**Remote-control tracked slope mower**

**Who needs it**
- Contractors and councils that mow road banks, dykes and orchard slopes too steep to walk or ride on.
- Dealers demonstrate, repair and stock spares for it. Wear parts must change with hand tools.
- Middle of the market: cost matters, but so does a season without breakdowns.

**Mowing**
- 750 mm cut.
- Cutting height set by radio, from 30 mm or lower to 160 mm or higher.
- 3 km/h on the level.
- Six hours' mowing without a stop for energy.
- Banks of up to 45 degrees, across or straight up, without tipping. It must stand still there if power fails.

**Safety**
- Blade tips no faster than 96.5 m/s, the limit for rotary mowers.
- Blade at rest within 5 s of a stop command or a lost signal.
- Control from 100 m away.

**Size and surroundings**
- Fits a trailer 1,250 mm wide between its sides, and takes up no more than 1,200 mm of its length.
- No taller than 650 mm, to pass under branches.
- No more than 260 kg ready to work.
- Any battery on board charges from the dealers' 24 V chargers.
- Works in rain, dust and wet clippings, over hidden stones and humps.

**Making it**
- 300 a year.
- The maker builds welded sheet-metal machinery.
- There is no money for press dies or plastics moulds.
- A small crew assembles each machine by hand.

---

**What a 45 degree bank asks**

I design for 230 kg, which weighs 2,256 N. Straight up a 45 degree bank, 1,595 N pulls it back. Rolling resistance, taken as a tenth of the load on the ground, adds 160 N. Each track must pull 877 N.

Across the bank, the lower track's lugs reach 542 mm from the middle. The centre of gravity would have to stand 542 mm up to tip the machine, and the body is only 520 mm high. Going straight up is harder, because the wheelbase is short.

**Petrol for the blade, current for the tracks**

The cutter engine gives 3.2 kW. Six hours of that is 19 kWh, or about 130 kg of battery at 150 Wh/kg, which breaks the mass limit. So the blade runs on petrol. At an assumed 0.35 kg/kWh the engine burns 1.5 L/h, or 9 L in six hours. The tank holds 15 L.

Hydraulic track drives would need pressure hoses from an engine that rises and falls with the cut. Electric drives need one flexible conduit there. A belt from the crankshaft turns a generator rated 1,500 W at 3,600 rpm. At the engine's governed speed it turns at 3,456 rpm, gives about 1,440 W and feeds two 12 V, 20 Ah batteries in series.

**The deck goes between the tracks**

A deck ahead of the tracks would add about 890 mm to a track 982 mm long, and the trailer allows 1,200 mm. Between the tracks it costs width instead: 1,104 mm overall. The price is that the tracks press down grass outside the cut, so passes must overlap.

A sprocket at axle height would put its motor where the deck moves. I raise the sprocket to 251 mm above the ground, with the motor higher still, and run the track in a triangle.

**Eleven teeth**

The gearmotor gives 85 N m rated and 145 N m peak. Eleven teeth at the track's 54 mm pitch make a pitch radius of 94.5 mm, so the bank asks 877 × 0.0945 = 83 N m. Twelve teeth would ask 90 N m, above the rating. Even eleven leave only 2%, on an assumed rolling resistance. A tow on a bank must measure it before release; above about an eighth of the load, a stronger gearmotor is needed. One turn moves the mower 594 mm: 4.0 km/h at 111 rpm running light, and 3.0 km/h at the rated 83 rpm.

Peak pull is 145 / 0.0945 = 1,534 N. It acts 40 mm beyond the shoulder of the 25 mm shaft and puts about 50 MPa of bending there, with the keyway taken off. The supplier must confirm the reducer's bearings for it.

**Wheels and track tension**

Each track runs on four 120 mm wheels, 30 mm wide, between its two rows of guide horns. At 2,400 wheels and 600 sprockets a year, sand casting needs only patterns. The wheels are cast iron. The sprockets are ductile iron, because their teeth take shocks.

Each wheel has two sealed 6203 bearings on a fixed C45 axle. Road-wheel axles are 71 mm long in a beam 72 mm wide, so their bolts clamp the legs. Idler axles are 73 mm long and slide in slots. Threaded rods on both faces of the beam push them out, with 15 mm left for wear. Slackened, they let the track come off.

**A frame that takes the tracks' roll**

The tracks stand outside the body and try to roll it. With all the weight on the lower track at 45 degrees, 1,595 N acts sideways at the ground and 1,595 N acts upward, 86 mm outside the side plate's inner face. About the rear cross tube, 217 mm up, that is 1,595 × (0.217 − 0.086) = 209 N m. If half of it reaches that tube, of 30 × 30 × 2, it puts about 107 MPa into it where the tank's bolts pass. A 40 × 40 × 3 tube crosses the front.

Most of the rest is sheet, laser cut and folded: 4 mm for side plates and track beams, 6 mm for gussets and ribs, 2 mm for hood, box and tank. It is S235, except in the pieces that meet at the front corners: side plates, gussets, front tube, side rails and the lift's pivot blocks are S355. For the side plates I take S355MC, which still folds to an inside radius of 4 mm. Folded rails and sills stiffen the side plates. The hood is rolled to one radius, so it needs no die.

**The crankshaft carries the cutter**

A separate blade spindle would need its own bearings and a belt for the full power. An engine governed to 2,350 rpm can carry the cutter directly: the blades' tips run on a circle of 756 mm, at π × 0.756 × 2,350 / 60 = 93.0 m/s.

Two blades of 450 HB steel swing on a 6 mm bar of S355, so they can fold back from a stone. Each weighs about 0.18 kg and pulls 0.18 × 0.32 × 246² = 3.5 kN on its pivot, 273 mm from the crankshaft. Their corners stay within 105 mm of the pivot, so a swinging blade keeps 5 mm from the side skirts.

**Lifting 57 kg**

Deck, engine and generator weigh an estimated 57 kg, or 560 N. They hang level on four 215 mm arms, which are bell cranks tied in pairs by adjustable rods. Two actuators push 63 mm levers. On the level the worst place is the top, where the lever works at 58 mm: 560 × 214 / 58 / 2 = 1,030 N each. Nose down on a 45 degree bank, the lowest cut asks 560 × 215 / 57 / 2 = 1,060 N, against 1,500 N. Their screws lock themselves, and 50 mm of stroke moves the blade from 20 to 181 mm.

The deck hangs in slots and can float up 22 mm over a hump. At the highest cut other pieces stop it after about 4 mm.

**Leads, fuel and stopping**

The fuel hose and an 18 mm conduit reach the deck in loops long enough for the whole lift. Leads to the actuators are clipped along the side plates. Batteries, track controllers and control board sit in the rear box, behind a gasketed cover.

The stop button opens the contactor, earths the ignition and lets a spring brake grip the flywheel. Loss of signal stops the blade in the same way. The aerial stands outside the steel side plate, within the track's width.

**Build and service**

The chassis is welded in a jig and coated. Tank, wheels, gearmotors and lift follow. The deck is built on a bench, comes in from below and is pinned to its arms. Then come the tracks, the electrics and the hood.

With the cutter and a bolted cover off, the belt changes without removing the engine. A jack screw tensions it from above.

**Check against the brief**

- Cut: met on paper. The wing's weight behind the pivot's line makes each blade lean forward a little, so with pivots 270 mm out its edge would sweep an estimated 746 mm, 4 mm too little. At 273 mm it sweeps 746 + 2 × 3 = 752 mm. A mown strip must confirm the width.
- Cutting height: met, 20 to 181 mm.
- Speed: met, about 3.3 km/h on the level even at 24 V.
- Six hours: met on paper for petrol; whether the batteries' charge lasts is to be tested. About 1.9 L may stay in the tank at 45 degrees, which leaves 13 L.
- Across 45 degrees: it does not tip. Grip on wet grass and the engine's lubrication are to be tested. The lugs must hold 1,595 N sideways under 1,595 N of load; if they slip, they need spikes. The engine's specification gives no tilt limit, so its supplier must approve 45 degrees, or another engine must be chosen.
- Straight up 45 degrees: missed. I estimate that it rears over at 47 degrees, and one bump uses up that margin. Steep banks are to be mown across. The rear idlers must move back, on longer beams and tracks, within 188 mm: 70 mm to the main switch's key, where the mower ends now, and the 118 mm that the trailer leaves. How far has to be worked out, with at most 5 kg added: at 230 × 85 / 83 = 235 kg the climb takes all of the gearmotors' 85 N m.
- Standing without power: to be tested. Each spring brake must hold 75 / 36 = 2.1 N m at the motor.
- Tip speed: met at a steady 2,350 rpm, with 93.0 m/s. At 2,450 rpm the engine would give 0.1 kW more, but the tips would reach 97.0 m/s. The limit falls at 2,438 rpm, so the governor may overshoot by 88 rpm at most, which is to be tested. Stopping: estimated at 3 s, to be tested.
- Radio reach, weather, stones and humps: to be tested.
- Size: met, 1,104 mm wide, 552 mm high over the fuel cap's key, and 1,082 mm long with the idlers wound out.
- Mass: met at the 230 kg design figure, to be weighed.
- 24 V charging: met in voltage, by a 10 A socket on the two 12 V batteries in series; the chargers' current must be checked against the batteries' limit. Hand-tool service: met. Blades, belt and tracks need no press. The wheel bearings do, so dealers stock wheels with bearings fitted. A bush of the lift cranks takes an estimated 5 kN to move. Each dealer gets a puller for it, whose M10 screw gives that at 0.2 × 5,000 × 0.010 = 10 N m.
- Making it: met; none of the maker's own pieces needs a press die or a plastics mould. Assembly by hand: not shown; the 57 kg deck needs a lift table, and the crew's hours are to be worked out.
- A season without breakdowns: not shown; it needs an endurance run before release.
- Price: not costed.

Two weak spots remain. The generator can take 7 of the engine's 13 N m, so thick grass and a steep climb compete. The control board then switches the generator off, and 480 Wh of battery lasts at most 15 minutes at the 2 × 40 A × 24 V = 1.9 kW of a full climb. Six hours on a steep, overgrown bank must show whether the charge holds out; if not, the engine must be stronger. The frame's front corner is estimated at 193 MPa on a 45 degree bank, and needs a strain-gauge test. S235 would leave a margin against yielding of only 235 / 193 = 1.2, so the pieces that meet there are of S355, with 355 / 193 = 1.8. Welds fatigue just as soon in S355, so the test must also show that they last.

**Still to go into the model**

- Before release: rear idlers.

design.py (build123d, millimetres) builds the pieces and their assembly, and ends with product, the parts list, where each made piece names the folder of its shop programs. Its other words: bodies: what moves as one, the first standing still; joins: how the copies of a body hold; joints: a tree, each at 0 in the pose drawn; loops: pins that close a linkage; couples: gears, screws, belts and cables; cables: drawn only; order: each copy with the way it comes from, and how far; show: about six seconds of the product at work; yearly: how many are made in a year; spec: the ratings, loads, sizes and flows of such a product; drives: what moves each axis; tools: tool points with their payload. Part 1 of 4:

FILE: design.py
"""Radio-controlled tracked slope mower, 750 mm cut. The lamps are at the front (-x); the left side is -y."""
import math

from build123d import *

SIDES = (-1, 1)  # left, right
UP = (Align.CENTER, Align.CENTER, Align.MIN)
DOWN = (Align.CENTER, Align.CENTER, Align.MAX)
PLATE, SHEET, THICK = 4, 2, 6  # the main steel gauges; inside bend radius = gauge
CLEAR = {3: 3.4, 4: 4.5, 5: 5.5, 6: 6.6, 8: 9, 10: 11}  # clearance holes
PITCH = {3: 0.5, 4: 0.7, 5: 0.8, 6: 1, 8: 1.25, 10: 1.5}


def polar(centre, radius, degrees):
    return centre[0] + radius * math.cos(math.radians(degrees)), centre[1] + radius * math.sin(math.radians(degrees))


# Body; pairs are (x, z)
HALF, LENGTH, TOP = 400, 970, 520
INSIDE = HALF - PLATE
NOSE_FOOT, SIDE_FOOT, TAIL_FOOT = 240, 118, 194  # lower edges of a side plate
RAIL_W, RAIL_LIP = 36, 28
SILL_Z, SILL_W = 298, 22
SILLS = ((52, 268), (388, 594))
WINDOWS = (((384, 440, 6), (384, 481, 18), (538, 482, 4), (628, 373, 8), (607, 357, 6)),
           ((610, 481, 12), (695, 482, 12), (690, 408, 10), (648, 391, 4)),
           ((729, 397, 6), (772, 483, 10), (810, 484, 12), (809, 392, 14), (766, 362, 4)))
LASHING_HOLES = ((66, 266), (814, 499))
FRONT_TUBE, FRONT_TUBE_AT = (40, 40, 3), (62, 262)
REAR_TUBE, REAR_TUBE_AT = (30, 30, 2), (940, 217)
SIDE_RAIL = (30, 30, 2)  # it leads the roll of the track beam from the first two gussets into the front tube
GUSSET_X, GUSSET_TOP = (87, 347, 607, 779), 282
RIB_W, STAY_W = 40, 34  # they lead the pull of the track from the last gusset into the rear tube
SLEEVE_D = 16

# Hood
HOOD_R, HOOD_CENTRE, HOOD_END, HOOD_FOOT = 750, (400, -230), 355, 261
HOOD_START = 31  # degrees before the crown at which the rolled part begins
HOOD_HALF = INSIDE - 1  # over skin and cheeks
HOOD_BOLTS = [(12, 280), (12, 377)] + [polar(HOOD_CENTRE, HOOD_R - 12, 90 + a) for a in (27, 17.7, 6.5)]
HOOD_EAVE, CHEEK_W = HOOD_FOOT + 3, 24  # a cheek's lower end, and its depth from the outer face
HOOD_PEGS, PEG_D, PEG_L, PEG_PLAY = ((13, HOOD_EAVE), polar(HOOD_CENTRE, HOOD_R - CHEEK_W, 95.2)), 12, 8, 0.3  # the hood rests on them with its holes in line
HOOD_VENTS = (((383, 125), (335, 151), (314, 207), (362, 181)),  # along the hood from its crown, and across
              ((277, 153), (215, 194), (189, 265), (251, 224)),
              ((159, 194), (87, 246), (59, 332), (131, 280)))
MESH_T, MESH_HOLE, MESH_PITCH = 1, 4, 5.5
LAMP_Y, LAMP_Z, LAMP_STUDS, NOSE_HOLE_Z = 200, 320, 70, 305

# Undercarriage
TRACK_Y, TRACK_W, TRACK_T, LUG_H, LINKS, CORD = 482, 140, 20, 13, 40, 14  # CORD: pitch line over the running face
SEAM, SIPE = (1.5, 0.8), 1  # mould seam along the middle of the track, and the groove in each lug
WHEEL_R, WHEEL_W, WHEEL_HUB_D, WHEEL_HUB_L, WHEEL_EDGE = 60, 30, 54, 58, 1
HORN_Y, WINDOW_W = WHEEL_W / 2 + 9, WHEEL_W + 6
WHEEL_HOLES, WHEEL_HOLE_D, WHEEL_HOLE_R = 5, 14, 40
AXLE_Z = LUG_H + TRACK_T + WHEEL_R
BEAM_X, BEAM_TOP, BEAM_W, BEAM_HALF, BEAM_TOP_HALF, LEG_R = 440, AXLE_Z + 36, 72, 442, 400, 27  # the shelf ends over the idlers' axles, clear of the track's horns
ROAD_X, IDLER_X, LUG_X, TAKE_UP = 122, 398, 302, 40  # from the beam's middle
AXLE_SLOT, ROAD_WINDOW, IDLER_WINDOW = (335, 413), 122, 99
BEARING, SEAT_D = (17, 40, 12), 39.98  # 6203-2RS in an N7 seat
AXLE_D, AXLE_TAP, AXLE_EDGE, SLIDE_PLAY = 16.97, 24, 0.8, 0.5
AXLE_L = BEAM_W - 1  # short, so that its bolts clamp the legs on the spacers
IDLER_AXLE_L = BEAM_W + 2 * SLIDE_PLAY  # long, so that its bolts clamp the tension brackets, and it slides in the slots
RECESS, HUB_THROAT, STACK_PLAY = 6, 34, 0.3  # bearings under the hub's faces; bore between them; room at each leg
SPACER_D, SPACER_BORE, SPACER_FOOT_D, SPACER_NOSE, SPACER_EDGE, SPACER_LEAD = 22, 17.5, 39.4, 1.5, 0.3, 1
BEARING_FACE = WHEEL_HUB_L / 2 - RECESS
SPACER_L = BEAM_W / 2 - PLATE - STACK_PLAY - BEARING_FACE
TUBE_L, COLLAR_D, COLLAR_L = 2 * (BEARING_FACE - BEARING[2]), HUB_THROAT - 0.6, 10  # the collar centres the tube between the bearings
PUSH_OUT, PUSH_BACK, PUSH_ROD, ROD_HOLE = 18, 22, 112, 10.2  # tension rod: off the beam's leg, behind the axle, its length, its hole
SPROCKET_AT, SPROCKET_R, SPROCKET_TIP, SPROCKET_W, TEETH = (686, 251), 80.5, 95.5, 18, 11
TOOTH_W, POCKET_W = 12, 14  # the wheels run on the 7 mm ledges beside the pockets
SPROCKET_HUB_D, SPROCKET_HUB, SPROCKET_KEY_L = 50, (-40, 16), 50
SHAFT_D, KEY_W, KEY_H, KEY_SEAT, KEYWAY = 25, 8, 7, 4, 3.3  # reducer and crankshaft: DIN 6885 key 8 x 7
SLIP, KEY_PLAY = 0.02, 0.06  # play of a keyed hub on its shaft, and on its key (D10) where it is driven one way
MOTOR_R, MOTOR_OFFSET, MOTOR_LEAN, MOTOR_L, MOTOR_FLANGE, MOTOR_BOSS, DRUM_R = 55, 62, 8, 111, 8, 12, 52
MOTOR_HOLES = ((-67, 28), (67, 28), (-38, -52), (38, -52))
DRAFT = 2

# Deck lift: two bell cranks a side, tied by a rod
FRONT_PIVOT, REAR_PIVOT = (113, 276), (415, 256)
ARM_R, ARM_DROP, LEVER_R, LEVER_LEAN, BAR_R, BAR_LEAN = 215, 15, 63, 2, 86, -14
ARM_PIN, LEVER_PIN, BAR_AT = polar((0, 0), ARM_R, -ARM_DROP), polar((0, 0), LEVER_R, 90 - LEVER_LEAN), polar((0, 0), BAR_R, 90 - BAR_LEAN)
CRANK_Y, CHEEK_Y, CHEEK_FOOT, ACTUATOR_Y, TIE_Y, DECK_LUG_Y = 349, 389, 38, 374, 338, 340
BAR_D, BAR_WALL, HUB_D, HUB_L, HUB_Y, HUB_BORE = 22, 3, 28, 20, 362, 17.97
PIVOT_BLOCK, PIVOT_HOLE = (62, 20, 30), 12.2
SIDE_RAIL_X, SIDE_RAIL_Z = (FRONT_TUBE_AT[0] + FRONT_TUBE[0] / 2, REAR_PIVOT[0] - PIVOT_BLOCK[0] / 2), FRONT_PIVOT[1] - (PIVOT_BLOCK[1] + SIDE_RAIL[1]) / 2
PIVOT_D, PIN_D, PIN_PLAY, END_PLAY, PIN_SPACER_D, PIN_SPACER_L = 12, 8, 0.3, 0.5, 14, 11.5
TAIL, TAIL_BRACKET_X, TAIL_BRACKET_H = (284, 320), (11, 94), 40
ROD_PIN = (FRONT_PIVOT[0] + LEVER_PIN[0], FRONT_PIVOT[1] + LEVER_PIN[1])
TIE_PIN = (REAR_PIVOT[0] + LEVER_PIN[0], REAR_PIVOT[1] + LEVER_PIN[1])
TIE_L, TIE_FLATS, TIE_THREAD, TIE_RELIEF = 255, 12, 22, (6.2, 2.5)
DECK_FLOAT = 22  # a hump lifts the deck so far in the slots of its lugs
DECK_SHIFT = 3  # the rear pins move so far to and fro in their lugs once the tie rods have levelled the deck
ACTUATOR_CLOSED, ACTUATOR_STROKE = 140, 50
ACTUATOR_ENDS, TAIL_REACH = (ACTUATOR_CLOSED, ACTUATOR_CLOSED + ACTUATOR_STROKE), math.dist(FRONT_PIVOT, TAIL)
# Between the actuators' end switches the blade stands 20 to 181 above the ground
LIFT_RANGE = [round(math.degrees(math.asin((TAIL[1] - FRONT_PIVOT[1]) / TAIL_REACH) + math.acos((TAIL_REACH ** 2 + LEVER_R ** 2 - length ** 2) / (2 * TAIL_REACH * LEVER_R))) - 90 + LEVER_LEAN, 1) for length in ACTUATOR_ENDS]

# Deck and cutter
DECK_X, DECK_Z, DECK_HALF = 395, 160, 386
DECK_FRONT, DECK_REAR = (395, 900), (495, 390)  # reach from the crankshaft, and radius
SKIRT_T, SKIRT_H = 3, 56
DISCHARGE, DISCHARGE_HEAD = 500, 22  # opening along the rear skirt, and the strip above it
FLAP_L, FLAP_T, FLAP_SLIT, FLAP_PITCH, FLAP_BOLTS, FLAP_BOLT_DROP = 540, 5, 2, 100, 6, 12
CURTAIN_HOLE_D, CURTAIN_DROP, CURTAIN_PAIR, CURTAIN_PITCH, CURTAIN_PAIRS = 6, 14, 38, 98, 7
PLINTH_H, PLINTH_HALF, PLINTH_FLANGE, PLINTH_ENDS = 34, 125, 165, (-130, 350)
PLINTH_BOLTS = [(x, s * 149) for x in (-90, 110, 280) for s in SIDES]
ENGINE_Z = DECK_Z + PLINTH_H
ENGINE_BOLTS = [polar((0, 0), 203 / 2, a) for a in (60, 180, 300)]
BELT_C, ENGINE_PULLEY, GENERATOR_PULLEY, PULLEY_W = 271.8, 125, 85, 16  # belt XPZ 875, generator at 3456 rpm; pitch diameters
BELT_W, BELT_H, BELT_OVER, GROOVE_DEEP, FLANK = 9.7, 8, 2, 11, 19  # ISO 4183 groove SPZ
BELT_SLIDE = (-14, 20)  # to fit the belt, and to take it up
GENERATOR_R, JACK_X, JACK_Z, JACK_L = 62, 184, 20, 60  # the jack screw's lug from the crankshaft, its height and its length
NUT_PLATE, NUT_PLATE_EDGE = (50, 48, 8), 12
HATCH, HATCH_LAP = (450, 204), 21  # opening under the belt drive
HATCH_X = sum(PLINTH_ENDS) / 2
HATCH_BOLTS = [(HATCH_X + x, s * (HATCH[1] + HATCH_LAP - 1) / 2) for x in (-190, 0, 190) for s in SIDES]
SHOULDER_Z = ENGINE_Z - 7
GENERATOR_SHAFT, GENERATOR_KEYWAY, GENERATOR_EARS = 17, (5, 2.3), 80
TIP_D, CUTTER_HUB_D, CUTTER_HUB_L, BLADE_PIVOT, BLADE_BEVEL = 756, 45, 38, 273, 25  # the blades lean forward as they run, so the edges cut a little less than TIP_D
BLADE_HEEL, BLADE_NECK, BLADE_LEAD, BLADE_BEND_R = 24, 20, 30, 10  # from the pivot: its heel, the sides of its neck, its edge
BLADE_CORNER = 12  # half the tip: the edge is swept back to it
BLADE_KNEE, BLADE_DROP, BLADE_SLOPE = 27, 12, 25  # cranked down, so that the bolt's head runs above the cut
WING_Y, WING_L, WING_SLOPE = 26, 21, 30  # the trailing wing lifts the grass
BLADE_BUSH_D, BLADE_BUSH_L = 18, 4.6
BAR_Z = SHOULDER_Z - PULLEY_W - CUTTER_HUB_L - THICK
BLADE_Z = BAR_Z - (BLADE_BUSH_L + PLATE) / 2 - BLADE_DROP

# Control box and tank
BOX_X, BOX_FLOOR, BOX_LIP = 840, 324, 26
WALL, FLOOR = BOX_X + SHEET, BOX_FLOOR + SHEET
COVER_BOLTS = [(y, z) for z, inner in ((TOP - 14, 218), (FLOOR - 14, 178)) for y in (-356, -inner, 0, inner, 356)]
NOTCH_Y, NOTCH_Z = (14, 204), TOP - 14  # the top lip is cut back, so that each battery passes with 13 to spare
GASKET_T, COVER_X = 2.5, LENGTH + 1.6  # the foam is squeezed by 36 %
DRAINS = [(900, s * 380) for s in SIDES]  # (x, y) on the floor, under the vents
VENT_AT, VENT_HOLES, SOCKET_AT, SOCKET_HOLES = (888, 399), 71.5, (886, 480), 38
GLANDS, SMALL_GLANDS = ((-362, 476), (362, 476), (360, 364)), ((-349, 432), (349, 432), (349, 401))  # (y, z) on the front wall
CONDUIT_D = 18  # corrugated, with a bore of 14.3
BATTERY, POST_NOTCH = (77, 181, 167), (24, 26, 15)  # the standard 12 V 20 Ah block, with its terminals under the lid's level
PAD, PAD_GAP = (65, 80, 6), 4  # the foam is squeezed by a third
STRAP_Z, STRAP_H, STRAP_HALF = 420, 96, BATTERY[1] + PAD_GAP + SHEET
CONTROLLER_Y, CONTROLLER_Z, CONTROLLER_HOLES = 272, 416, 136
CONTACTOR_AT, FUSE_AT, UNIT_HOLES = (930, 335), (935, 240), 66  # (x, y) on the floor
WALL_STUDS = [(s * (STRAP_HALF + 17), STRAP_Z + k * 30) for s in SIDES for k in SIDES] + [(s * CONTROLLER_Y, CONTROLLER_Z + k * CONTROLLER_HOLES / 2) for s in SIDES for k in SIDES]
FLOOR_STUDS = [(x, y + k * UNIT_HOLES / 2) for x, y in (CONTACTOR_AT, FUSE_AT) for k in SIDES]
STUD_HOLE, CLINCH_HOLE, STANDOFF_HOLE = 5, 8.7, 4.2
BOARD, BOARD_Y, RECEIVER_Y = (170, 90, 1.6), -40, 120
BOARD_HOLES = [(u, v) for u in (-80, 0, 80) for v in (-40, 40)]
BOARD_PLUGS = {"left actuator": (-66, 37), "fan": (-29, 37), "panel": (22, 37), "lamps": (45, 37), "right actuator": (64, 37),
               "left controller": (-64, -37), "engine": (-39, -37), "supply": (-15, -37), "contactor": (20, -37), "right controller": (60, -37), "receiver": (72, 0)}
STRAP_X = WALL + BATTERY[0] + PAD_GAP
BOARD_X = STRAP_X + 8
STOP_AT, KEY_AT, PILOT_AT, GAUGE_AT = (-270, 455), (290, 455), (230, 455), (120, 470)  # (y, z) on the cover
COVER_CLIPS = ((-190, 418), (-150, 478), (40, 478))
AERIAL_AT = SOCKET_AT  # on the right side plate, where the track keeps obstacles off it
TANK_X, TANK_Z, TANK_STEP, TANK_HALF = (768, 956), (236, 442), (837, 320), 332  # 15 litres
TANK_BOLTS, TANK_STUDS = [(0, s * 346) for s in SIDES], ((-50, 454), (305, 454))  # (x, y) on the foot, (y, z) on the wall
NECK_AT, NECK_D, NECK_BORE, NECK_L, NECK_THREAD, NECK_THREAD_L = (802, -270), 50, 40, 56, 48, 16
OUTLET_AT, OUTLET_D, OUTLET_L, OUTLET_THREAD, TAP_L, TAP_TAIL, TAP_STEM = (-150, 264), 28, 14, 18, 48, 34, 16
PICK_UP_AT, PICK_UP_D, PICK_UP_L, PICK_UP_BARB = (900, 170), 15, 40, 14  # it slides on its hose to wherever the petrol runs
LEAD_CLIPS, RAIL_CLIPS, HOOD_CLIP, CLIP_EYE = ((712, 392), (560, 355), (420, 392)), ((640, 497), (420, 497)), (210, 360), 10

# Bought units
FLANGE_BOLT = {6: (10, 6.6, 14.2, 1.1), 8: (13, 8.1, 18, 1.2), 10: (15, 9.2, 22.3, 1.5)}  # DIN 6921: flats, head, flange, its edge
FLANGE_NUT = (15, 10, 21.8, 1.5)  # DIN 6923 M10: flats, height, flange, its edge
HEX_BOLT = {8: (13, 5.3), 10: (16, 6.4)}  # ISO 4017: flats, head
NUT = {4: (7, 3.2, 5), 5: (8, 4.7, 6.2), 6: (10, 5.2, 7), 8: (13, 6.8, 9.2), 10: (16, 8.4, 11.4)}  # flats, height, height with nylon ring
CLEVIS_PIN = {8: (14, 3, 2, 3.5), 12: (20, 4, 3.2, 5.5)}  # ISO 2341: head, its height, cross hole, hole from the end
FAN_S = 80  # side of the square frame
FAN_T = 25  # depth of the frame
FAN_P = 71.5  # pitch of the four screw holes
FAN_HOLE = 4.3  # screw hole
FAN_FL = 4  # thickness of each of the two flanges
FAN_BORE = 76.4  # air duct's inner diameter
FAN_HUB = 35  # rotor hub's diameter
FAN_BLADES = 7  # blades
FAN_ARMS = 4  # struts that hold the motor
FAN_ARM = 3  # depth of the struts
FAN_WIRE = 1.4  # lead's outer diameter
STOP_D = 22  # threaded body in the hole
STOP_COLLAR = 29.5  # collar diameter
STOP_COLLAR_H = 11  # collar height
STOP_HEAD = 40  # mushroom head diameter
STOP_HEAD_H = 19  # head height
STOP_RISE = 39  # head's top above the panel, without a key
STOP_TRAVEL = 5  # travel to the latch
STOP_KEY_D = 0  # lock barrel in the head, 0 for twist release
STOP_PANEL = 2  # panel thickness that it is drawn for
STOP_MAX_PANEL = 5  # thickest panel
STOP_NUT = 29  # fixing ring diameter
STOP_NUT_H = 6  # fixing ring height
STOP_DEEP = 47  # depth behind the panel's front, without solder tabs
STOP_BLOCK_W = 10  # width of one contact block
STOP_BLOCK_L = 38  # length of the contact blocks
STOP_BLOCKS = 2  # contact blocks side by side
STOP_SCREW = 5.5  # head of a terminal screw, turned from behind (0: solder tabs)
STOP_TERM_W = 0  # solder tab's width (0: screw terminals)
STOP_TERM_T = 0  # solder tab's thickness
STOP_TERM_L = 0  # solder tab's length
PILOT_D = 16  # barrel's thread
PILOT_HEAD = 18  # bezel diameter
PILOT_HEADH = 2  # bezel height
PILOT_LENS = 10.5  # lens diameter
PILOT_DOME = 1.8  # lens stands above the bezel by
PILOT_BARREL = 26  # barrel length behind the bezel
PILOT_AF = 19  # nut across flats
PILOT_NUT = 2.5  # nut thickness
PILOT_PANEL = 2  # panel thickness that the nut is drawn for
BUSH_BORE = 12  # shaft diameter
BUSH_OD = 18  # outside diameter
BUSH_L = 20  # length in all, flange included
BUSH_FLANGE = 24  # flange diameter
BUSH_T = 3  # flange thickness
BUSH_CH = 0.4  # chamfers
CLIP_D = 2.5  # wire diameter
CLIP_L = 45  # length overall
CLIP_PIN = 12  # diameter of the pin that the drawn clip sits on
ROD_END_D = 8  # bore in the ball (H7)
ROD_END_TH = 8  # thread
ROD_END_B = 12  # ball width
ROD_END_C = 9  # eye width
ROD_END_HEAD = 22  # eye diameter
ROD_END_BALL = 15.88  # ball diameter
ROD_END_H = 36  # ball's centre to the end of the shank
ROD_END_TL = 16  # thread length
ROD_END_NECK = 12.5  # shank diameter
ROD_END_AF = 14  # hexagon across flats
ROD_END_HEX = 5  # hexagon length


def outline(*corners):
    """A polygon through (x, y) or (x, y, radius) corners."""
    edges, ends = [], []
    for before, here, after in zip(corners[-1:] + corners[:-1], corners, corners[1:] + corners[:1]):
        at = Vector(*here[:2])
        a, b = (Vector(*before[:2]) - at).normalized(), (Vector(*after[:2]) - at).normalized()
        radius, half = here[2] if len(here) > 2 else 0, math.radians(a.get_angle(b)) / 2
        ends.append((at + a * radius / math.tan(half), at + (a + b).normalized() * radius * (1 / math.sin(half) - 1), at + b * radius / math.tan(half)) if radius else (at, at, at))
    for (start, middle, end), (following, _, _) in zip(ends, ends[1:] + ends[:1]):
        edges += [Edge.make_three_point_arc(start, middle, end)] if (end - start).length > 1e-6 else []
        edges += [Edge.make_line(end, following)] if (following - end).length > 1e-6 else []
    face = Face(Wire(edges))
    return face if face.normal_at().Z > 0 else -face


def folded(gauge, *points, radius=None):
    """The section of a bent sheet: one skin runs through the points, and the metal lies to its left."""
    points, inner = [Vector(*p) for p in points], radius or gauge
    lefts = [Vector(0, 0, 1).cross(b - a).normalized() for a, b in zip(points, points[1:])]
    near, far = [], []
    for at, a, b in zip(points, lefts[:1] + lefts, lefts + lefts[-1:]):
        turn, other = a.cross(b).Z, at + (a + b) * gauge / (1 + a.dot(b))
        radii = (0, 0) if abs(turn) < 1e-9 else (inner + gauge, inner) if turn > 0 else (inner, inner + gauge)
        near.append((at.X, at.Y, radii[0]))
        far.append((other.X, other.Y, radii[1]))
    return outline(*near, *far[::-1])


def band(*circles):
    """The taut loop round (x, y, radius) circles, which are given clockwise."""
    ways = [math.degrees(math.atan2(b[1] - a[1], b[0] - a[0]) + math.acos((a[2] - b[2]) / math.dist(a[:2], b[:2]))) for a, b in zip(circles, circles[1:] + circles[:1])]
    edges = []
    for a, b, way, then in zip(circles, circles[1:] + circles[:1], ways, ways[1:] + ways[:1]):
        edges += [Edge.make_line(polar(a, a[2], way), polar(b, b[2], way)),
                  Edge.make_three_point_arc(*(polar(b, b[2], way - (way - then) % 360 * k / 2) for k in range(3)))]
    return Wire(edges)


def hull(*circles):
    return -Face(band(*circles))


def arc_strip(centre, outer, gauge, start, end):
    """The section of a rolled sheet between two angles."""
    arcs = [[polar(centre, r, start + (end - start) * k / 2) for k in range(3)] for r in (outer, outer - gauge)]
    face = Face(Wire([Edge.make_three_point_arc(*arcs[0]), Edge.make_line(arcs[0][2], arcs[1][2]), Edge.make_three_point_arc(*arcs[1][::-1]), Edge.make_line(arcs[1][0], arcs[0][0])]))
    return face if face.normal_at().Z > 0 else -face


def turned(*profile):
    """A (radius, z) profile, ready to revolve about z."""
    return Plane.XZ * outline(*profile)


def sleeve(outer, bore, length, edge=0.5):
    """A turned bush along z, with broken edges."""
    with BuildPart() as part:
        Cylinder(outer / 2, length, align=UP)
        Cylinder(bore / 2, length, align=UP, mode=Mode.SUBTRACT)
        if edge:
            chamfer(part.edges().filter_by(GeomType.CIRCLE), edge)
    return part.part


def box_tube(width, height, wall, length=2 * INSIDE):
    """A square tube along y."""
    with BuildPart() as tube:
        with BuildSketch(Plane.XZ):
            RectangleRounded(width, height, 2 * wall)
            RectangleRounded(width - 2 * wall, height - 2 * wall, wall, mode=Mode.SUBTRACT)
        extrude(amount=length / 2, both=True)
    return tube.part


# ---- Chassis

HOOD_TANGENT = polar(HOOD_CENTRE, HOOD_R, 90 + HOOD_START)
NOSE_Z = HOOD_TANGENT[1] - HOOD_TANGENT[0] * math.tan(math.radians(HOOD_START))
HOOD_STOP = math.degrees(math.asin((HOOD_CENTRE[0] - HOOD_END) / HOOD_R))


def hood_side(inset, foot):
    """All that lies behind and under the hood's outer face, less inset, down to foot."""
    start, middle, end = (polar(HOOD_CENTRE, HOOD_R - inset, 90 + a) for a in (HOOD_START, HOOD_START / 2, HOOD_STOP))
    corner = (inset, start[1] - (start[0] - inset) * math.tan(math.radians(HOOD_START)), max(2 * SHEET - inset, 0))
    with BuildSketch() as side:
        add(outline((inset, foot), (end[0], foot), end, start, corner))
        with BuildLine():
            ThreePointArc(start, middle, end)
            Line(end, start)
        make_face()
    return side.sketch


def side_plate(socket):
    """The left side plate: its outer face is y = 0, and the flanges turn toward +y."""
    bend, motor = 2 * PLATE, polar(SPROCKET_AT, MOTOR_OFFSET, 90 - MOTOR_LEAN)
    rail = (HOOD_END + PLATE, BOX_X - PLATE)
    crown = [polar(HOOD_CENTRE, HOOD_R - 34, 90 + a) for a in (31.2, 22, 13.6)]
    with BuildSketch() as front_window:
        a, b = SILLS[0]
        add(outline((29, 309, 2), (47, 307, 12), (a - 4, SILL_Z - bend - 3), (a, SILL_Z - bend - 3), (a, SILL_Z - bend), (b, SILL_Z - bend), (b, SILL_Z - bend - 3),
                    (b + 4, SILL_Z - bend - 3), (b + 4, SILL_Z, 2), (289, SILL_Z, 4), (289, 402, 8), (240, 416, 36), crown[2], crown[0]))
        with BuildLine():
            ThreePointArc(*crown)
            Line(crown[2], crown[0])
        make_face()
        fillet(front_window.vertices().sort_by_distance(crown[2])[0], 9)
        fillet(front_window.vertices().sort_by_distance(crown[0])[0], 8)
        with Locations(TAIL):
            Circle(12, mode=Mode.SUBTRACT)  # ear for the actuator's tail pin
    with BuildPart() as plate:
        with BuildSketch(Plane.XZ):
            add(hood_side(0, HOOD_FOOT))
            add(outline((0, HOOD_FOOT), (0, NOSE_FOOT, 14), (77, NOSE_FOOT, 24), (77, 166, 22), (38, 160, 18), (38, SIDE_FOOT, 4), (790, SIDE_FOOT, 10), (815, TAIL_FOOT, 20),
                        (LENGTH, TAIL_FOOT, 10), (LENGTH, TOP), (BOX_X, TOP), (BOX_X, TOP - bend - 3), (rail[1], TOP - bend - 3), (rail[1], TOP - bend),
                        (rail[0], TOP - bend), (rail[0], TOP - bend - 3), (HOOD_END, TOP - bend - 3), (HOOD_END, HOOD_FOOT)))
            add(front_window.sketch, mode=Mode.SUBTRACT)
            a, b = SILLS[1]
            add(outline((a - 6, 371, 18), (a - 6, SILL_Z - bend - 3, 2), (a, SILL_Z - bend - 3), (a, SILL_Z - bend), (b, SILL_Z - bend), (b, SILL_Z - bend - 3),
                        (b + 6, SILL_Z - bend - 3, 2), (b + 6, 328, 3)), mode=Mode.SUBTRACT)
            for window in WINDOWS:
                add(outline(*window), mode=Mode.SUBTRACT)
            add(hull((*SPROCKET_AT, DRUM_R + 0.5), (*motor, MOTOR_R + 0.5)), mode=Mode.SUBTRACT)  # pilot of the gearmotor
            with Locations(Location(SPROCKET_AT, -MOTOR_LEAN)), Locations(*MOTOR_HOLES):
                Circle(CLEAR[8] / 2, mode=Mode.SUBTRACT)
            with Locations(*HOOD_BOLTS, *LASHING_HOLES):
                Circle(CLEAR[6] / 2, mode=Mode.SUBTRACT)
            with Locations(FRONT_PIVOT, REAR_PIVOT):
                Circle((PIVOT_D + PIN_PLAY) / 2, mode=Mode.SUBTRACT)
            with Locations(TAIL):
                Circle((PIN_D + PIN_PLAY) / 2, mode=Mode.SUBTRACT)
            with Locations(VENT_AT):
                Circle(FAN_BORE / 2, mode=Mode.SUBTRACT)
                with GridLocations(VENT_HOLES, VENT_HOLES, 2, 2):
                    Circle(CLEAR[4] / 2, mode=Mode.SUBTRACT)
            if socket:
                with Locations(SOCKET_AT):
                    Circle(11.25, mode=Mode.SUBTRACT)
                    with GridLocations(SOCKET_HOLES, 0, 2, 1):
                        Circle(CLEAR[4] / 2, mode=Mode.SUBTRACT)
            else:
                with Locations(AERIAL_AT):
                    Circle(CLEAR[6] / 2, mode=Mode.SUBTRACT)
        extrude(amount=PLATE, dir=(0, 1, 0))
        with BuildSketch(Plane.YZ.offset(rail[0])):  # top rail
            add(folded(PLATE, (RAIL_W, TOP - RAIL_LIP), (RAIL_W, TOP), (0, TOP), (0, TOP - bend - 1)))
        extrude(amount=rail[1] - rail[0])
        for start, end in SILLS:
            with BuildSketch(Plane.YZ.offset(start)):
                add(folded(PLATE, (SILL_W, SILL_Z), (0, SILL_Z), (0, SILL_Z - bend - 1)))
            extrude(amount=end - start)
    return plate.part


def make_left_side_plate():
    return side_plate(socket=True)


def make_right_side_plate():
    with BuildPart() as plate:
        add(side_plate(socket=False))
        mirror(about=Plane.XZ, mode=Mode.REPLACE)
    return plate.part


def leg_shape(top):
    """A leg of the track beam about the axles' line, up to top."""
    with BuildSketch() as leg:
        SlotOverall(2 * BEAM_HALF, 2 * LEG_R)
        Rectangle(2 * BEAM_TOP_HALF, top, align=(Align.CENTER, Align.MIN))
        with GridLocations(2 * ROAD_X, 0, 2, 1):
            Circle((BEARING[0] + 0.3) / 2, mode=Mode.SUBTRACT)
        with GridLocations(sum(AXLE_SLOT), 0, 2, 1):
            SlotCenterToCenter(AXLE_SLOT[1] - AXLE_SLOT[0], BEARING[0] + 0.3, mode=Mode.SUBTRACT)
    return leg.sketch


def make_track_beam():
    """Shelf and outer leg; the origin lies on the axles' line in the middle of the left track."""
    top, shelf = BEAM_TOP - AXLE_Z, TRACK_Y - HALF
    with BuildPart() as beam:
        with BuildSketch(Plane.YZ):
            add(folded(PLATE, (shelf, top), (-BEAM_W / 2, top), (-BEAM_W / 2, LEG_R)))
        extrude(amount=BEAM_TOP_HALF, both=True)
        with BuildSketch(Plane.XZ.offset(BEAM_W / 2)):
            add(leg_shape(LEG_R))
        extrude(amount=-PLATE)
        with BuildSketch(Plane.XY.offset(top)):  # windows for the wheels
            with GridLocations(2 * ROAD_X, 0, 2, 1):
                SlotOverall(ROAD_WINDOW, WINDOW_W)
            with GridLocations(2 * IDLER_X, 0, 2, 1):
                SlotOverall(2 * IDLER_WINDOW, WINDOW_W)
        extrude(amount=-PLATE, mode=Mode.SUBTRACT)
    return beam.part


def make_inner_leg():
    with BuildPart() as leg:
        with BuildSketch(Plane.XZ):
            add(leg_shape(BEAM_TOP - PLATE - AXLE_Z))
        extrude(amount=PLATE / 2, both=True)
    return leg.part


def make_gusset():
    height = GUSSET_TOP - BEAM_TOP
    with BuildPart() as gusset:
        with BuildSketch(Plane.YZ):
            add(outline((0, 0), (42, 0), (42, 5, 2), (9, 24, 14), (9, height - 7, 3), (0, height)))
        extrude(amount=THICK / 2, both=True)
    return gusset.part


def make_tension_lug():
    with BuildPart() as lug:
        with BuildSketch(Plane.YZ):
            add(outline((0, -15), (PUSH_OUT + 12, -12, 10), (PUSH_OUT + 12, 12, 10), (0, 15)))
            with Locations((PUSH_OUT + SLIDE_PLAY, 0)):
                Circle(CLEAR[10] / 2, mode=Mode.SUBTRACT)
        extrude(amount=THICK / 2, both=True)
    return lug.part


def make_front_tube():
    return box_tube(*FRONT_TUBE)


def make_side_rail():
    return box_tube(*SIDE_RAIL, SIDE_RAIL_X[1] - SIDE_RAIL_X[0])


def make_hood_peg():
    return make_rod(PEG_D, PEG_L, UP)


def make_rear_tube():
    with BuildPart() as tube:
        add(box_tube(*REAR_TUBE))
        with Locations(*TANK_BOLTS):
            Cylinder(SLEEVE_D / 2, REAR_TUBE[1], mode=Mode.SUBTRACT)
    return tube.part


def make_tube_sleeve():
    """Keeps the tank's bolt from crushing the rear tube; it is welded in its chamfers, and dressed flush."""
    return sleeve(SLEEVE_D - 0.1, CLEAR[8], REAR_TUBE[1], 1.2)


def make_side_rib():
    with BuildPart() as rib:
        with BuildSketch(Plane.YZ):
            add(outline((0, SIDE_FOOT + 4), (22, SIDE_FOOT + 4, 4), (RIB_W, 170, 20), (RIB_W, 260, 20), (12, BOX_FLOOR, 4), (0, BOX_FLOOR)))
        extrude(amount=THICK / 2, both=True)
    return rib.part


def make_side_stay():
    with BuildPart() as stay:
        Box(REAR_TUBE_AT[0] - REAR_TUBE[0] / 2 - GUSSET_X[-1] - THICK / 2, STAY_W, THICK, align=(Align.MIN, Align.CENTER, Align.CENTER))
    return stay.part


def make_pivot_block():
    """Carries a pivot pin, and spreads its moment along the side plate."""
    with BuildPart() as block:
        Box(*PIVOT_BLOCK, align=UP)
        Hole(PIVOT_HOLE / 2)
    return block.part


def make_tail_bracket():
    """A channel across the side plate's strut, with the second cheek for the actuator's tail; the origin is the pin on the plate's inner face."""
    reach, half, (start, end) = INSIDE - ACTUATOR_Y + 12, TAIL_BRACKET_H / 2, TAIL_BRACKET_X
    with BuildPart() as bracket:
        with BuildSketch(Plane.YZ.offset(start)):
            add(folded(PLATE, (0, -half), (reach + PLATE, -half), (reach + PLATE, half), (0, half)))
        extrude(amount=end - start)
        with BuildSketch(Plane.XZ.offset(-reach)):
            add(outline((-9.5, -11, 9), (start, -11), (start, 11), (-9.5, 11, 9)))
            Circle((PIN_D + PIN_PLAY) / 2, mode=Mode.SUBTRACT)
        extrude(amount=-PLATE)
    return bracket.part


def battery_notches():
    (near, far), low = NOTCH_Y, TOP - BOX_LIP - 1
    return [outline((side * near, low), (side * far, low), (side * far, NOTCH_Z, 4), (side * near, NOTCH_Z, 4)) for side in SIDES]


def make_control_box():
    with BuildPart() as box:
        with BuildSketch(Plane.XZ):
            add(folded(SHEET, (LENGTH, TOP - BOX_LIP), (LENGTH, TOP), (BOX_X, TOP), (BOX_X, BOX_FLOOR), (LENGTH - SHEET, BOX_FLOOR), (LENGTH - SHEET, FLOOR - BOX_LIP)))
        extrude(amount=INSIDE, both=True)
        with BuildSketch(Plane.YZ.offset(BOX_X)):
            for places, d in ((GLANDS, 25.2), (SMALL_GLANDS, 16.2), ((*WALL_STUDS, *TANK_STUDS), STUD_HOLE)):
                with Locations(*places):
                    Circle(d / 2)
        extrude(amount=SHEET, mode=Mode.SUBTRACT)
        with BuildSketch(Plane.XY.offset(BOX_FLOOR)), Locations(*FLOOR_STUDS, *DRAINS):
            Circle(STUD_HOLE / 2)
        extrude(amount=SHEET, mode=Mode.SUBTRACT)
        with BuildSketch(Plane.YZ.offset(LENGTH)):
            add(battery_notches())
            with Locations(*COVER_BOLTS):
                Circle(CLINCH_HOLE / 2)
        extrude(amount=-SHEET, mode=Mode.SUBTRACT)
    return box.part


def make_rear_cover():
    """The origin lies on the floor under its inner face."""
    with BuildPart() as cover:
        with BuildSketch(Plane.YZ):
            add(outline((-HALF, TANK_Z[0], 4), (HALF, TANK_Z[0], 4), (HALF, TOP, 2), (-HALF, TOP, 2)))
            for places, d in ((COVER_BOLTS, 7), ((STOP_AT, KEY_AT), 22.3), ((PILOT_AT,), 16.2)):
                with Locations(*places):
                    Circle(d / 2, mode=Mode.SUBTRACT)
            with Locations(KEY_AT):
                Rectangle(3.2, 12.95, align=(Align.CENTER, Align.MIN), mode=Mode.SUBTRACT)  # clocks the key switch
            with Locations(GAUGE_AT):
                Rectangle(45.5, 26.5, mode=Mode.SUBTRACT)
        extrude(amount=SHEET)
    return cover.part


def make_cover_gasket():
    """Drawn at its free thickness; the washers in its holes stop the cover."""
    with BuildPart() as gasket:
        with BuildSketch(Plane.YZ):
            add(outline((-HALF, FLOOR - BOX_LIP), (HALF, FLOOR - BOX_LIP), (HALF, TOP - 2), (-HALF, TOP - 2)))
            add(outline(*[(side * (HALF - 12), z, 5) for side, z in ((-1, BOX_FLOOR - 2), (1, BOX_FLOOR - 2), (1, TOP - BOX_LIP), (-1, TOP - BOX_LIP))]), mode=Mode.SUBTRACT)
            add(battery_notches(), mode=Mode.SUBTRACT)
            with Locations(*COVER_BOLTS):
                Circle(6, mode=Mode.SUBTRACT)
        extrude(amount=-GASKET_T)
    return gasket.part


def make_battery_strap():
    """Presses both batteries to the wall through its pads, and carries the control board; the origin lies on the wall."""
    deep, foot, shoulder, low = STRAP_X - WALL + SHEET, STRAP_HALF + 30, FLOOR + BATTERY[2] - STRAP_Z, -STRAP_H / 2 - 12
    with BuildPart() as strap:
        with BuildSketch():
            add(folded(SHEET, (SHEET, -foot), (SHEET, -STRAP_HALF), (deep, -STRAP_HALF), (deep, STRAP_HALF), (SHEET, STRAP_HALF), (SHEET, foot)))
        extrude(amount=STRAP_H / 2, both=True)
        for side in SIDES:
            with BuildSketch(Plane.XZ.offset(side * BATTERY[1] / 2)):  # a tab over each battery's lid, clear of its terminals
                add(folded(SHEET, (deep, 0), (deep, shoulder + SHEET), (deep - 22, shoulder + SHEET)))
            extrude(amount=35, both=True)
        with BuildSketch(Plane.XZ):  # stiffening flange
            add(folded(SHEET, (deep - SHEET, 0), (deep - SHEET, low), (deep + 15, low)))
        extrude(amount=STRAP_HALF - 30, both=True)
        with BuildSketch(Plane.YZ):
            with Locations(*[(y, z - STRAP_Z) for y, z in WALL_STUDS[:4]]):
                SlotCenterToCenter(5, CLEAR[5], rotation=90)  # the tabs are set down on the batteries
            with Locations((BOARD_Y, 0)), Locations(*BOARD_HOLES):
                Circle(STANDOFF_HOLE / 2)
        extrude(amount=deep, mode=Mode.SUBTRACT)
    return strap.part


def make_control_board():
    with BuildPart() as board:
        with BuildSketch():
            Rectangle(*BOARD[:2])
            with Locations(*BOARD_HOLES):
                Circle(1.6, mode=Mode.SUBTRACT)
        extrude(amount=BOARD[2])
    return board.part


# ---- Hood

def on_hood(along, across, radius=HOOD_R):
    """The plane that touches the hood at that distance before its crown; its x runs toward the nose."""
    a = along / HOOD_R
    return Plane((HOOD_CENTRE[0] - radius * math.sin(a), across, HOOD_CENTRE[1] + radius * math.cos(a)), x_dir=(-math.cos(a), 0, -math.sin(a)), z_dir=(-math.sin(a), 0, math.cos(a)))


def make_hood():
    end = 90 + HOOD_STOP
    with BuildPart() as hood:
        with BuildSketch(Plane.XZ):
            add(arc_strip(HOOD_CENTRE, HOOD_R, SHEET, end, 90 + HOOD_START))
            add(folded(SHEET, HOOD_TANGENT, (0, NOSE_Z), (0, HOOD_FOOT)))
        extrude(amount=HOOD_HALF, both=True)
        for vent in HOOD_VENTS:
            middle = sum(along for along, _ in vent) / 4
            with BuildSketch(on_hood(middle, 0)):
                for side in SIDES:
                    add(outline(*[(along - middle, side * across, 1) for along, across in vent]))
            extrude(amount=-8, mode=Mode.SUBTRACT)
        with BuildSketch(Plane.YZ):
            with Locations((0, NOSE_HOLE_Z), *[(side * LAMP_Y, LAMP_Z) for side in SIDES]):
                Circle(4.5)
            with Locations(*[(side * LAMP_Y + k * LAMP_STUDS / 2, LAMP_Z) for side in SIDES for k in SIDES]):
                Circle(CLEAR[5] / 2)
        extrude(amount=SHEET, mode=Mode.SUBTRACT)
    return hood.part


def make_hood_cheek():
    with BuildPart() as cheek:
        with BuildSketch(Plane.XZ):
            add(hood_side(SHEET, HOOD_EAVE))
            add(hood_side(CHEEK_W, HOOD_FOOT), mode=Mode.SUBTRACT)
            with Locations(*[(x, z - PEG_PLAY) for x, z in HOOD_PEGS]):
                Circle(PEG_D / 2 + PEG_PLAY, mode=Mode.SUBTRACT)
            with Locations((HOOD_END - 10, 0)):
                Rectangle(20, TOP, align=Align.MIN, mode=Mode.SUBTRACT)
            with Locations(*HOOD_BOLTS):
                Circle(3, mode=Mode.SUBTRACT)  # tapped M6
        extrude(amount=THICK / 2, both=True)
    return cheek.part


def vent_mesh(side):
    """A rolled strip under one row of vents, pierced where they open."""
    radius, (first, last) = HOOD_R - SHEET, (HOOD_VENTS[0][0][0] + 10, HOOD_VENTS[-1][2][0] - 10)
    near, far = HOOD_VENTS[0][0][1] - 12, HOOD_VENTS[-1][2][1] + 12
    holes = []
    for vent in HOOD_VENTS:
        for i in range(round(vent[2][0] / MESH_PITCH), round(vent[0][0] / MESH_PITCH) + 1):
            for j in range(round(vent[0][1] / MESH_PITCH), round(vent[2][1] / MESH_PITCH) + 1):
                if all((b[0] - a[0]) * (j * MESH_PITCH - a[1]) <= (b[1] - a[1]) * (i * MESH_PITCH - a[0]) for a, b in zip(vent, vent[1:] + vent[:1])):
                    holes.append(on_hood(i * MESH_PITCH, side * j * MESH_PITCH, radius))
    with BuildPart() as mesh:
        with BuildSketch(Plane.XZ.offset(-side * near)):
            add(arc_strip(HOOD_CENTRE, radius, MESH_T, *(90 + math.degrees(along / HOOD_R) for along in (last, first))))
        extrude(amount=-side * (far - near))
        with Locations(*holes):
            Box(MESH_HOLE, MESH_HOLE, 4 * MESH_T, mode=Mode.SUBTRACT)
    return mesh.part


def make_left_vent_mesh():
    return vent_mesh(-1)


def make_right_vent_mesh():
    return vent_mesh(1)


# ---- Fuel tank

def make_tank_front():
    (x0, x1), (z0, z1) = TANK_X, TANK_Z
    with BuildPart() as shell:
        with BuildSketch(Plane.XZ):
            add(folded(SHEET, (TANK_STEP[0], z1), (x0, z1), (x0, z0), (x1, z0)))
        extrude(amount=TANK_HALF, both=True)
        with Locations((*NECK_AT, z1)):
            Cylinder(NECK_BORE / 2, SHEET, align=DOWN, mode=Mode.SUBTRACT)
        with Locations(Plane.YZ.offset(x0)), Locations(OUTLET_AT):
            Cylinder((OUTLET_THREAD + 1) / 2, SHEET, align=UP, mode=Mode.SUBTRACT)
    return shell.part


def make_tank_back():
    with BuildPart() as shell:
        with BuildSketch(Plane.XZ):
            add(folded(SHEET, (TANK_X[1], TANK_Z[0] + SHEET), (TANK_X[1], TANK_STEP[1]), TANK_STEP, (TANK_STEP[0], TANK_Z[1] - SHEET)))
        extrude(amount=TANK_HALF, both=True)
    return shell.part


def make_tank_end():
    x0, x1, z0, z1 = TANK_X[0] + SHEET, TANK_X[1] - SHEET, TANK_Z[0] + SHEET, TANK_Z[1] - SHEET
    x, z = TANK_STEP[0] - SHEET, TANK_STEP[1] - SHEET
    with BuildPart() as end:
        with BuildSketch(Plane.XZ):
            add(outline((x0, z0, SHEET), (x1, z0), (x1, z, SHEET), (x, z, 2 * SHEET), (x, z1), (x0, z1, SHEET)))
        extrude(amount=SHEET / 2, both=True)
    return end.part


def make_tank_foot():
    with BuildPart() as foot:
        with BuildSketch():
            RectangleRounded(REAR_TUBE[0], 2 * (TANK_BOLTS[-1][1] + 13), 5)
            with Locations(*TANK_BOLTS):
                Circle(CLEAR[8] / 2, mode=Mode.SUBTRACT)
        extrude(amount=PLATE)
    return foot.part


def make_tank_lug():
    """Hangs the tank on a stud of the wall."""
    with BuildPart() as lug:
        with BuildSketch():
            add(outline((-15, -40), (15, -40), (15, 10, 8), (-15, 10, 8)))
            Circle(CLEAR[6] / 2, mode=Mode.SUBTRACT)
        extrude(amount=BOX_X - TANK_STEP[0])
    return lug.part


def make_filler_neck():
    start = NECK_L - NECK_THREAD_L
    with BuildPart() as neck:  # M48 x 2 for the cap
        revolve(turned((NECK_BORE / 2, 0), (NECK_D / 2, 0), (NECK_D / 2, start - 4), (NECK_THREAD / 2 - 1.5, start - 4), (NECK_THREAD / 2 - 1.5, start), (NECK_THREAD / 2, start),
                       (NECK_THREAD / 2, NECK_L - 1.5), (NECK_THREAD / 2 - 1.5, NECK_L), (NECK_BORE / 2, NECK_L)))
    return neck.part


def make_outlet_boss():
    return sleeve(OUTLET_D, OUTLET_THREAD, OUTLET_L)  # tapped M18 x 1.5


# ---- Wheels and tensioners

def wheel_blank(stock=0):
    """Half the section of the cast wheel, with stock on the face of the hub."""
    lean, web, rim, hub = math.tan(math.radians(DRAFT)), 4, WHEEL_W / 2, WHEEL_HUB_L / 2 + stock
    return [(WHEEL_HUB_D / 2 - (hub - web) * lean, hub), (WHEEL_HUB_D / 2, web, 3), (WHEEL_R - 8, web, 3), (WHEEL_R - 8 + (rim - web) * lean, rim)]


def make_wheel():
    seat, rim, hub, shoulder = SEAT_D / 2, WHEEL_W / 2, WHEEL_HUB_L / 2, HUB_THROAT / 2
    half = [(shoulder, TUBE_L / 2), (seat, TUBE_L / 2), (seat, hub - 0.8), (seat + 0.8, hub), *wheel_blank(), (WHEEL_R - WHEEL_EDGE, rim), (WHEEL_R, rim - WHEEL_EDGE)]
    with BuildPart() as wheel:
        revolve(turned(*half, *[(r, -z, *rest) for r, z, *rest in half[::-1]]))
        with PolarLocations(WHEEL_HOLE_R, WHEEL_HOLES):
            Hole(WHEEL_HOLE_D / 2)
    return wheel.part


def tapped_axle(length):
    with BuildPart() as axle:
        Cylinder(AXLE_D / 2, length)
        chamfer(axle.edges().filter_by(GeomType.CIRCLE), AXLE_EDGE)
        with Locations(Plane.XY.offset(length / 2), Plane.YX.offset(length / 2)):
            Hole(5, AXLE_TAP)  # tapped M10
            Hole(4.25, AXLE_TAP + 6)
    return axle.part


def make_axle():
    return tapped_axle(AXLE_L)


def make_idler_axle():
    return tapped_axle(IDLER_AXLE_L)


def make_axle_spacer():
    """Its nose bears on the inner ring; its foot lies in the mouth of the hub, which carries it until the axle is in, and bridges the slot in the leg."""
    with BuildPart() as spacer:
        revolve(turned((SPACER_BORE / 2, 0), (SPACER_D / 2, 0), (SPACER_D / 2, SPACER_NOSE), (SPACER_FOOT_D / 2, SPACER_NOSE), (SPACER_FOOT_D / 2, SPACER_L), (SPACER_BORE / 2, SPACER_L)))
        ends = spacer.edges().filter_by(GeomType.CIRCLE).group_by(Axis.Z)
        bore, rim = ends[-1].sort_by(SortBy.RADIUS)
        chamfer(ends[0] + [bore], SPACER_EDGE)
        chamfer(rim, SPACER_LEAD)
    return spacer.part


def make_bearing_tube():
    """Its collar keeps it on the wheel's axis until the axle is in."""
    with BuildPart() as tube:
        add(sleeve(SPACER_D, SPACER_BORE, TUBE_L, SPACER_EDGE))
        with BuildSketch(Plane.XY.offset(TUBE_L / 2)):
            Circle(COLLAR_D / 2)
            Circle(SPACER_BORE / 2, mode=Mode.SUBTRACT)
        extrude(amount=COLLAR_L / 2, both=True)
    return tube.part


def make_tension_bracket():
    """The origin is the axle's end; +y points off the leg, +x toward the lug."""
    with BuildPart() as bracket:
        with BuildSketch():
            add(folded(PLATE, (-17, 0), (PUSH_BACK + PLATE, 0), (PUSH_BACK + PLATE, PUSH_OUT + 11)))
        extrude(amount=18, both=True)
        fillet(bracket.edges().filter_by(Axis.Y).group_by(Axis.X)[0], 8)
        fillet(bracket.edges().filter_by(Axis.X).group_by(Axis.Y)[-1], 4)
        with Locations(Plane.XZ):
            Cylinder(5.25, PLATE, align=DOWN, mode=Mode.SUBTRACT)
        with Locations(Plane.YZ.offset(PUSH_BACK)), Locations((PUSH_OUT, 0)):
            Cylinder(ROD_HOLE / 2, PLATE, align=UP, mode=Mode.SUBTRACT)
    return bracket.part


def sprocket_casting(stock=0):
    """The sprocket as cast, parted at z = 0, with stock on the faces of the hub."""
    lean, (low, high), r, web = math.tan(math.radians(DRAFT)), SPROCKET_HUB, SPROCKET_HUB_D / 2, TOOTH_W / 2
    with BuildSketch() as wheel:
        Circle(SPROCKET_R)
        with PolarLocations(0, TEETH):
            add(outline((SPROCKET_R - 4, -14), (SPROCKET_TIP, -7, 3), (SPROCKET_TIP, 7, 3), (SPROCKET_R - 4, 14)))
        with PolarLocations(0, 3, start_angle=45):
            SlotArc(Edge.make_three_point_arc(*(polar((0, 0), 45, a) for a in (-22, 0, 22))), 26, mode=Mode.SUBTRACT)
    with BuildPart() as sprocket:
        for way in SIDES:
            extrude(wheel.sketch, amount=way * web, taper=DRAFT)
            face = way * SPROCKET_W / 2
            revolve(turned((60, 0), (60, way * web), (66, face), (SPROCKET_R - 7, face), (SPROCKET_R - 1, way * web), (SPROCKET_R - 1, 0)))  # rim
            end = (high + stock if way > 0 else low - stock) * way
            revolve(turned((0, 0), (r + 5, 0), (r + 5, way * web), (r, way * web, 3), (r - (end - web) * lean, way * end), (0, way * end)))
    return sprocket.part


def keyed_bore(d, width, deep, play=KEY_PLAY):
    with BuildSketch() as bore:
        Circle(d / 2)
        Rectangle(d / 2 + deep, width + play, align=(Align.MIN, Align.CENTER))
    return bore.sketch


def make_sprocket():
    with BuildPart() as sprocket:
        add(sprocket_casting())
        extrude(keyed_bore(SHAFT_D + SLIP, KEY_W, KEYWAY, play=0), amount=-SPROCKET_HUB[0], both=True, mode=Mode.SUBTRACT)  # keyway P9, since the drive reverses
    return sprocket.part

# ---- Deck lift

def crank(with_bar):
    """A bell crank about its pivot: the long arm carries the deck."""
    with BuildPart() as part:
        with BuildSketch(Plane.XZ):
            add(hull((0, 0, 22), (*ARM_PIN, 15)))
            add(hull((0, 0, 22), (*BAR_AT, 18), (*LEVER_PIN, 13)) if with_bar else hull((0, 0, 22), (*LEVER_PIN, 13)))
            for place, d in (((0, 0), HUB_D), (ARM_PIN, PIVOT_D), (LEVER_PIN, PIN_D)) + ((BAR_AT, BAR_D),) * with_bar:
                with Locations(place):
                    Circle((d + PIN_PLAY) / 2, mode=Mode.SUBTRACT)
        extrude(amount=THICK / 2, both=True)
    return part.part


def make_front_crank():
    return crank(with_bar=True)


def make_rear_crank():
    return crank(with_bar=False)


def make_left_lever_cheek():
    """Outer cheek of the fork for the actuator's rod; the origin is the pivot on its outer face, z runs to the cross bar."""
    pin, wide = polar((0, 0), LEVER_R, 90 - LEVER_LEAN + BAR_LEAN), 17
    with BuildPart() as cheek:
        with BuildSketch(Plane.YZ):
            add(folded(PLATE, (0, CHEEK_FOOT + 10), (0, CHEEK_FOOT), (CHEEK_Y - CRANK_Y - THICK / 2, CHEEK_FOOT)))
        extrude(amount=wide, both=True)
        with BuildSketch(Plane.XZ):
            add(outline((-wide, CHEEK_FOOT + 10), (wide, CHEEK_FOOT + 10), (wide, BAR_R), (-wide, BAR_R)))
            add(hull((0, BAR_R, wide), (*pin, 11)))
            with Locations((0, BAR_R)):
                Circle((BAR_D + PIN_PLAY) / 2, mode=Mode.SUBTRACT)
            with Locations(pin):
                Circle((PIN_D + PIN_PLAY) / 2, mode=Mode.SUBTRACT)
        extrude(amount=-PLATE)
    return cheek.part


def make_right_lever_cheek():
    with BuildPart() as cheek:
        add(make_left_lever_cheek())
        mirror(about=Plane.XZ, mode=Mode.REPLACE)
    return cheek.part


def make_cross_bar():
    return sleeve(BAR_D, BAR_D - 2 * BAR_WALL, 2 * CHEEK_Y, 0)


def make_crank_hub():
    return sleeve(HUB_D, HUB_BORE, HUB_L)


def make_pin_spacer():
    return sleeve(PIN_SPACER_D, 8.5, PIN_SPACER_L, 0.3)


def make_tie_rod():
    """A turnbuckle of hexagon bar: M8 right-hand at -z, left-hand at +z."""
    end, start, (relief, width) = TIE_L / 2, TIE_L / 2 - TIE_THREAD, TIE_RELIEF
    with BuildPart() as rod:
        with BuildSketch():
            RegularPolygon(TIE_FLATS / 2, 6, major_radius=False)
        extrude(amount=start - width)
        revolve(turned((0, start - width), (relief / 2, start - width), (relief / 2, start), (4, start), (4, end - 0.8), (3.2, end), (0, end)))
        mirror(about=Plane.XY)
    return rod.part


# ---- Deck and cutter; the origin is the crankshaft on the deck's top

def deck_corner(reach, radius):
    """How far from the crankshaft an end meets the deck's side."""
    return reach - radius + math.sqrt(radius ** 2 - DECK_HALF ** 2)


def make_deck_plate():
    front, rear = -deck_corner(*DECK_FRONT), deck_corner(*DECK_REAR)
    with BuildPart() as plate:
        with BuildSketch():
            with BuildLine():
                ThreePointArc((front, DECK_HALF), (-DECK_FRONT[0], 0), (front, -DECK_HALF))
                Line((front, -DECK_HALF), (rear, -DECK_HALF))
                ThreePointArc((rear, -DECK_HALF), (DECK_REAR[0], 0), (rear, DECK_HALF))
                Line((rear, DECK_HALF), (front, DECK_HALF))
            make_face()
            with Locations((HATCH_X, 0)):
                RectangleRounded(*HATCH, 20, mode=Mode.SUBTRACT)
            for places, d in ((PLINTH_BOLTS, CLEAR[8]), (HATCH_BOLTS, CLINCH_HOLE)):
                with Locations(*places):
                    Circle(d / 2, mode=Mode.SUBTRACT)
        extrude(amount=-PLATE)
    return plate.part


def make_belt_cover():
    """With the cutter and this off, belt, pulleys and engine bolts lie open; the belt is tensioned from above."""
    with BuildPart() as cover:
        with BuildSketch():
            with Locations((HATCH_X, 0)):
                RectangleRounded(HATCH[0] + 2 * HATCH_LAP, HATCH[1] + 2 * HATCH_LAP, 20)
            Circle(CUTTER_HUB_D / 2 + 3, mode=Mode.SUBTRACT)
            with Locations(*HATCH_BOLTS):
                Circle(3.5, mode=Mode.SUBTRACT)
        extrude(amount=-SKIRT_T)
    return cover.part


def end_skirt(radius):
    """A rolled skirt about its own centre, hanging from z = 0 on the +x side."""
    half = math.degrees(math.asin(DECK_HALF / radius))
    with BuildPart() as skirt:
        extrude(arc_strip((0, 0), radius, SKIRT_T, -half, half), amount=-SKIRT_H)
    return skirt.part


def make_front_skirt():
    places = [(k - (CURTAIN_PAIRS - 1) / 2) * CURTAIN_PITCH + s * CURTAIN_PAIR / 2 for k in range(CURTAIN_PAIRS) for s in SIDES]
    with BuildPart() as skirt:
        add(end_skirt(DECK_FRONT[1]))
        with Locations(*[Rot(Z=math.degrees(along / DECK_FRONT[1])) * Pos(DECK_FRONT[1], 0, -CURTAIN_DROP) * Rot(Y=90) for along in places]):
            Cylinder(CURTAIN_HOLE_D / 2, 4 * SKIRT_T, mode=Mode.SUBTRACT)  # for a chain curtain
    return skirt.part


def on_rear_skirt(along, drop):
    """On the rear skirt's outer face, so far round from its middle; z points outward."""
    return Rot(Z=math.degrees(along / DECK_REAR[1])) * Pos(DECK_REAR[1], 0, -drop) * Rot(Y=90)


FLAP_HOLES = [on_rear_skirt((k - (FLAP_BOLTS - 1) / 2) * FLAP_PITCH, FLAP_BOLT_DROP) for k in range(FLAP_BOLTS)]


def make_rear_skirt():
    radius = DECK_REAR[1]
    half = math.degrees(DISCHARGE / 2 / radius)
    with BuildPart() as skirt:
        add(end_skirt(radius))
        with BuildSketch(Plane.XY.offset(-DISCHARGE_HEAD)):  # the clippings leave here
            add(arc_strip((0, 0), radius + 1, SKIRT_T + 2, -half, half))
        extrude(amount=-SKIRT_H, mode=Mode.SUBTRACT)
        with Locations(*FLAP_HOLES):
            Cylinder(CLEAR[6] / 2, 4 * SKIRT_T, mode=Mode.SUBTRACT)
    return skirt.part


def make_discharge_flap():
    """Its fingers give way to the clippings and knock stones down; it is drawn as it lies round the rear skirt."""
    radius, slits = DECK_REAR[1], 2 * FLAP_BOLTS - 3
    half = math.degrees(FLAP_L / 2 / radius)
    with BuildPart() as flap:
        extrude(arc_strip((0, 0), radius + FLAP_T, FLAP_T, -half, half), amount=-SKIRT_H)
        with Locations(*FLAP_HOLES):
            Cylinder(CLEAR[6] / 2, 4 * FLAP_T, mode=Mode.SUBTRACT)
        with Locations(*[on_rear_skirt((k - (slits - 1) / 2) * FLAP_PITCH / 2, DISCHARGE_HEAD) for k in range(slits)]):
            Box(SKIRT_H, FLAP_SLIT, 4 * FLAP_T, align=(Align.MIN, Align.CENTER, Align.CENTER), mode=Mode.SUBTRACT)
    return flap.part


def make_side_skirt():
    front, rear = (way * (deck_corner(*end) - SKIRT_T * math.cos(math.asin(DECK_HALF / end[1]))) for way, end in zip(SIDES, (DECK_FRONT, DECK_REAR)))
    with BuildPart() as skirt:
        with BuildSketch(Plane.XZ):
            add(outline((front, 0), (front, -SKIRT_H), (rear, -SKIRT_H), (rear, 0)))
        extrude(amount=SKIRT_T / 2, both=True)
    return skirt.part


def deck_lug(pivot, shift=0):
    """The origin is the pin of the arm that turns about that pivot; the deck hangs on it by the top of a slot, which is wider by the shift each way."""
    height, wide = pivot[1] + ARM_PIN[1] - DECK_Z, PIVOT_D + PIN_PLAY
    with BuildPart() as lug:
        with BuildSketch(Plane.XZ):
            add(outline((-30, -height), (26, -height), (14, 15, 13), (-14, 15, 13)))
            with Locations((0, -DECK_FLOAT / 2)):
                if shift:
                    RectangleRounded(wide + 2 * shift, wide + DECK_FLOAT, wide / 2, mode=Mode.SUBTRACT)
                else:
                    SlotCenterToCenter(DECK_FLOAT, wide, rotation=90, mode=Mode.SUBTRACT)
        extrude(amount=THICK / 2, both=True)
    return lug.part


def make_front_deck_lug():
    return deck_lug(FRONT_PIVOT)


def make_rear_deck_lug():
    return deck_lug(REAR_PIVOT, DECK_SHIFT)
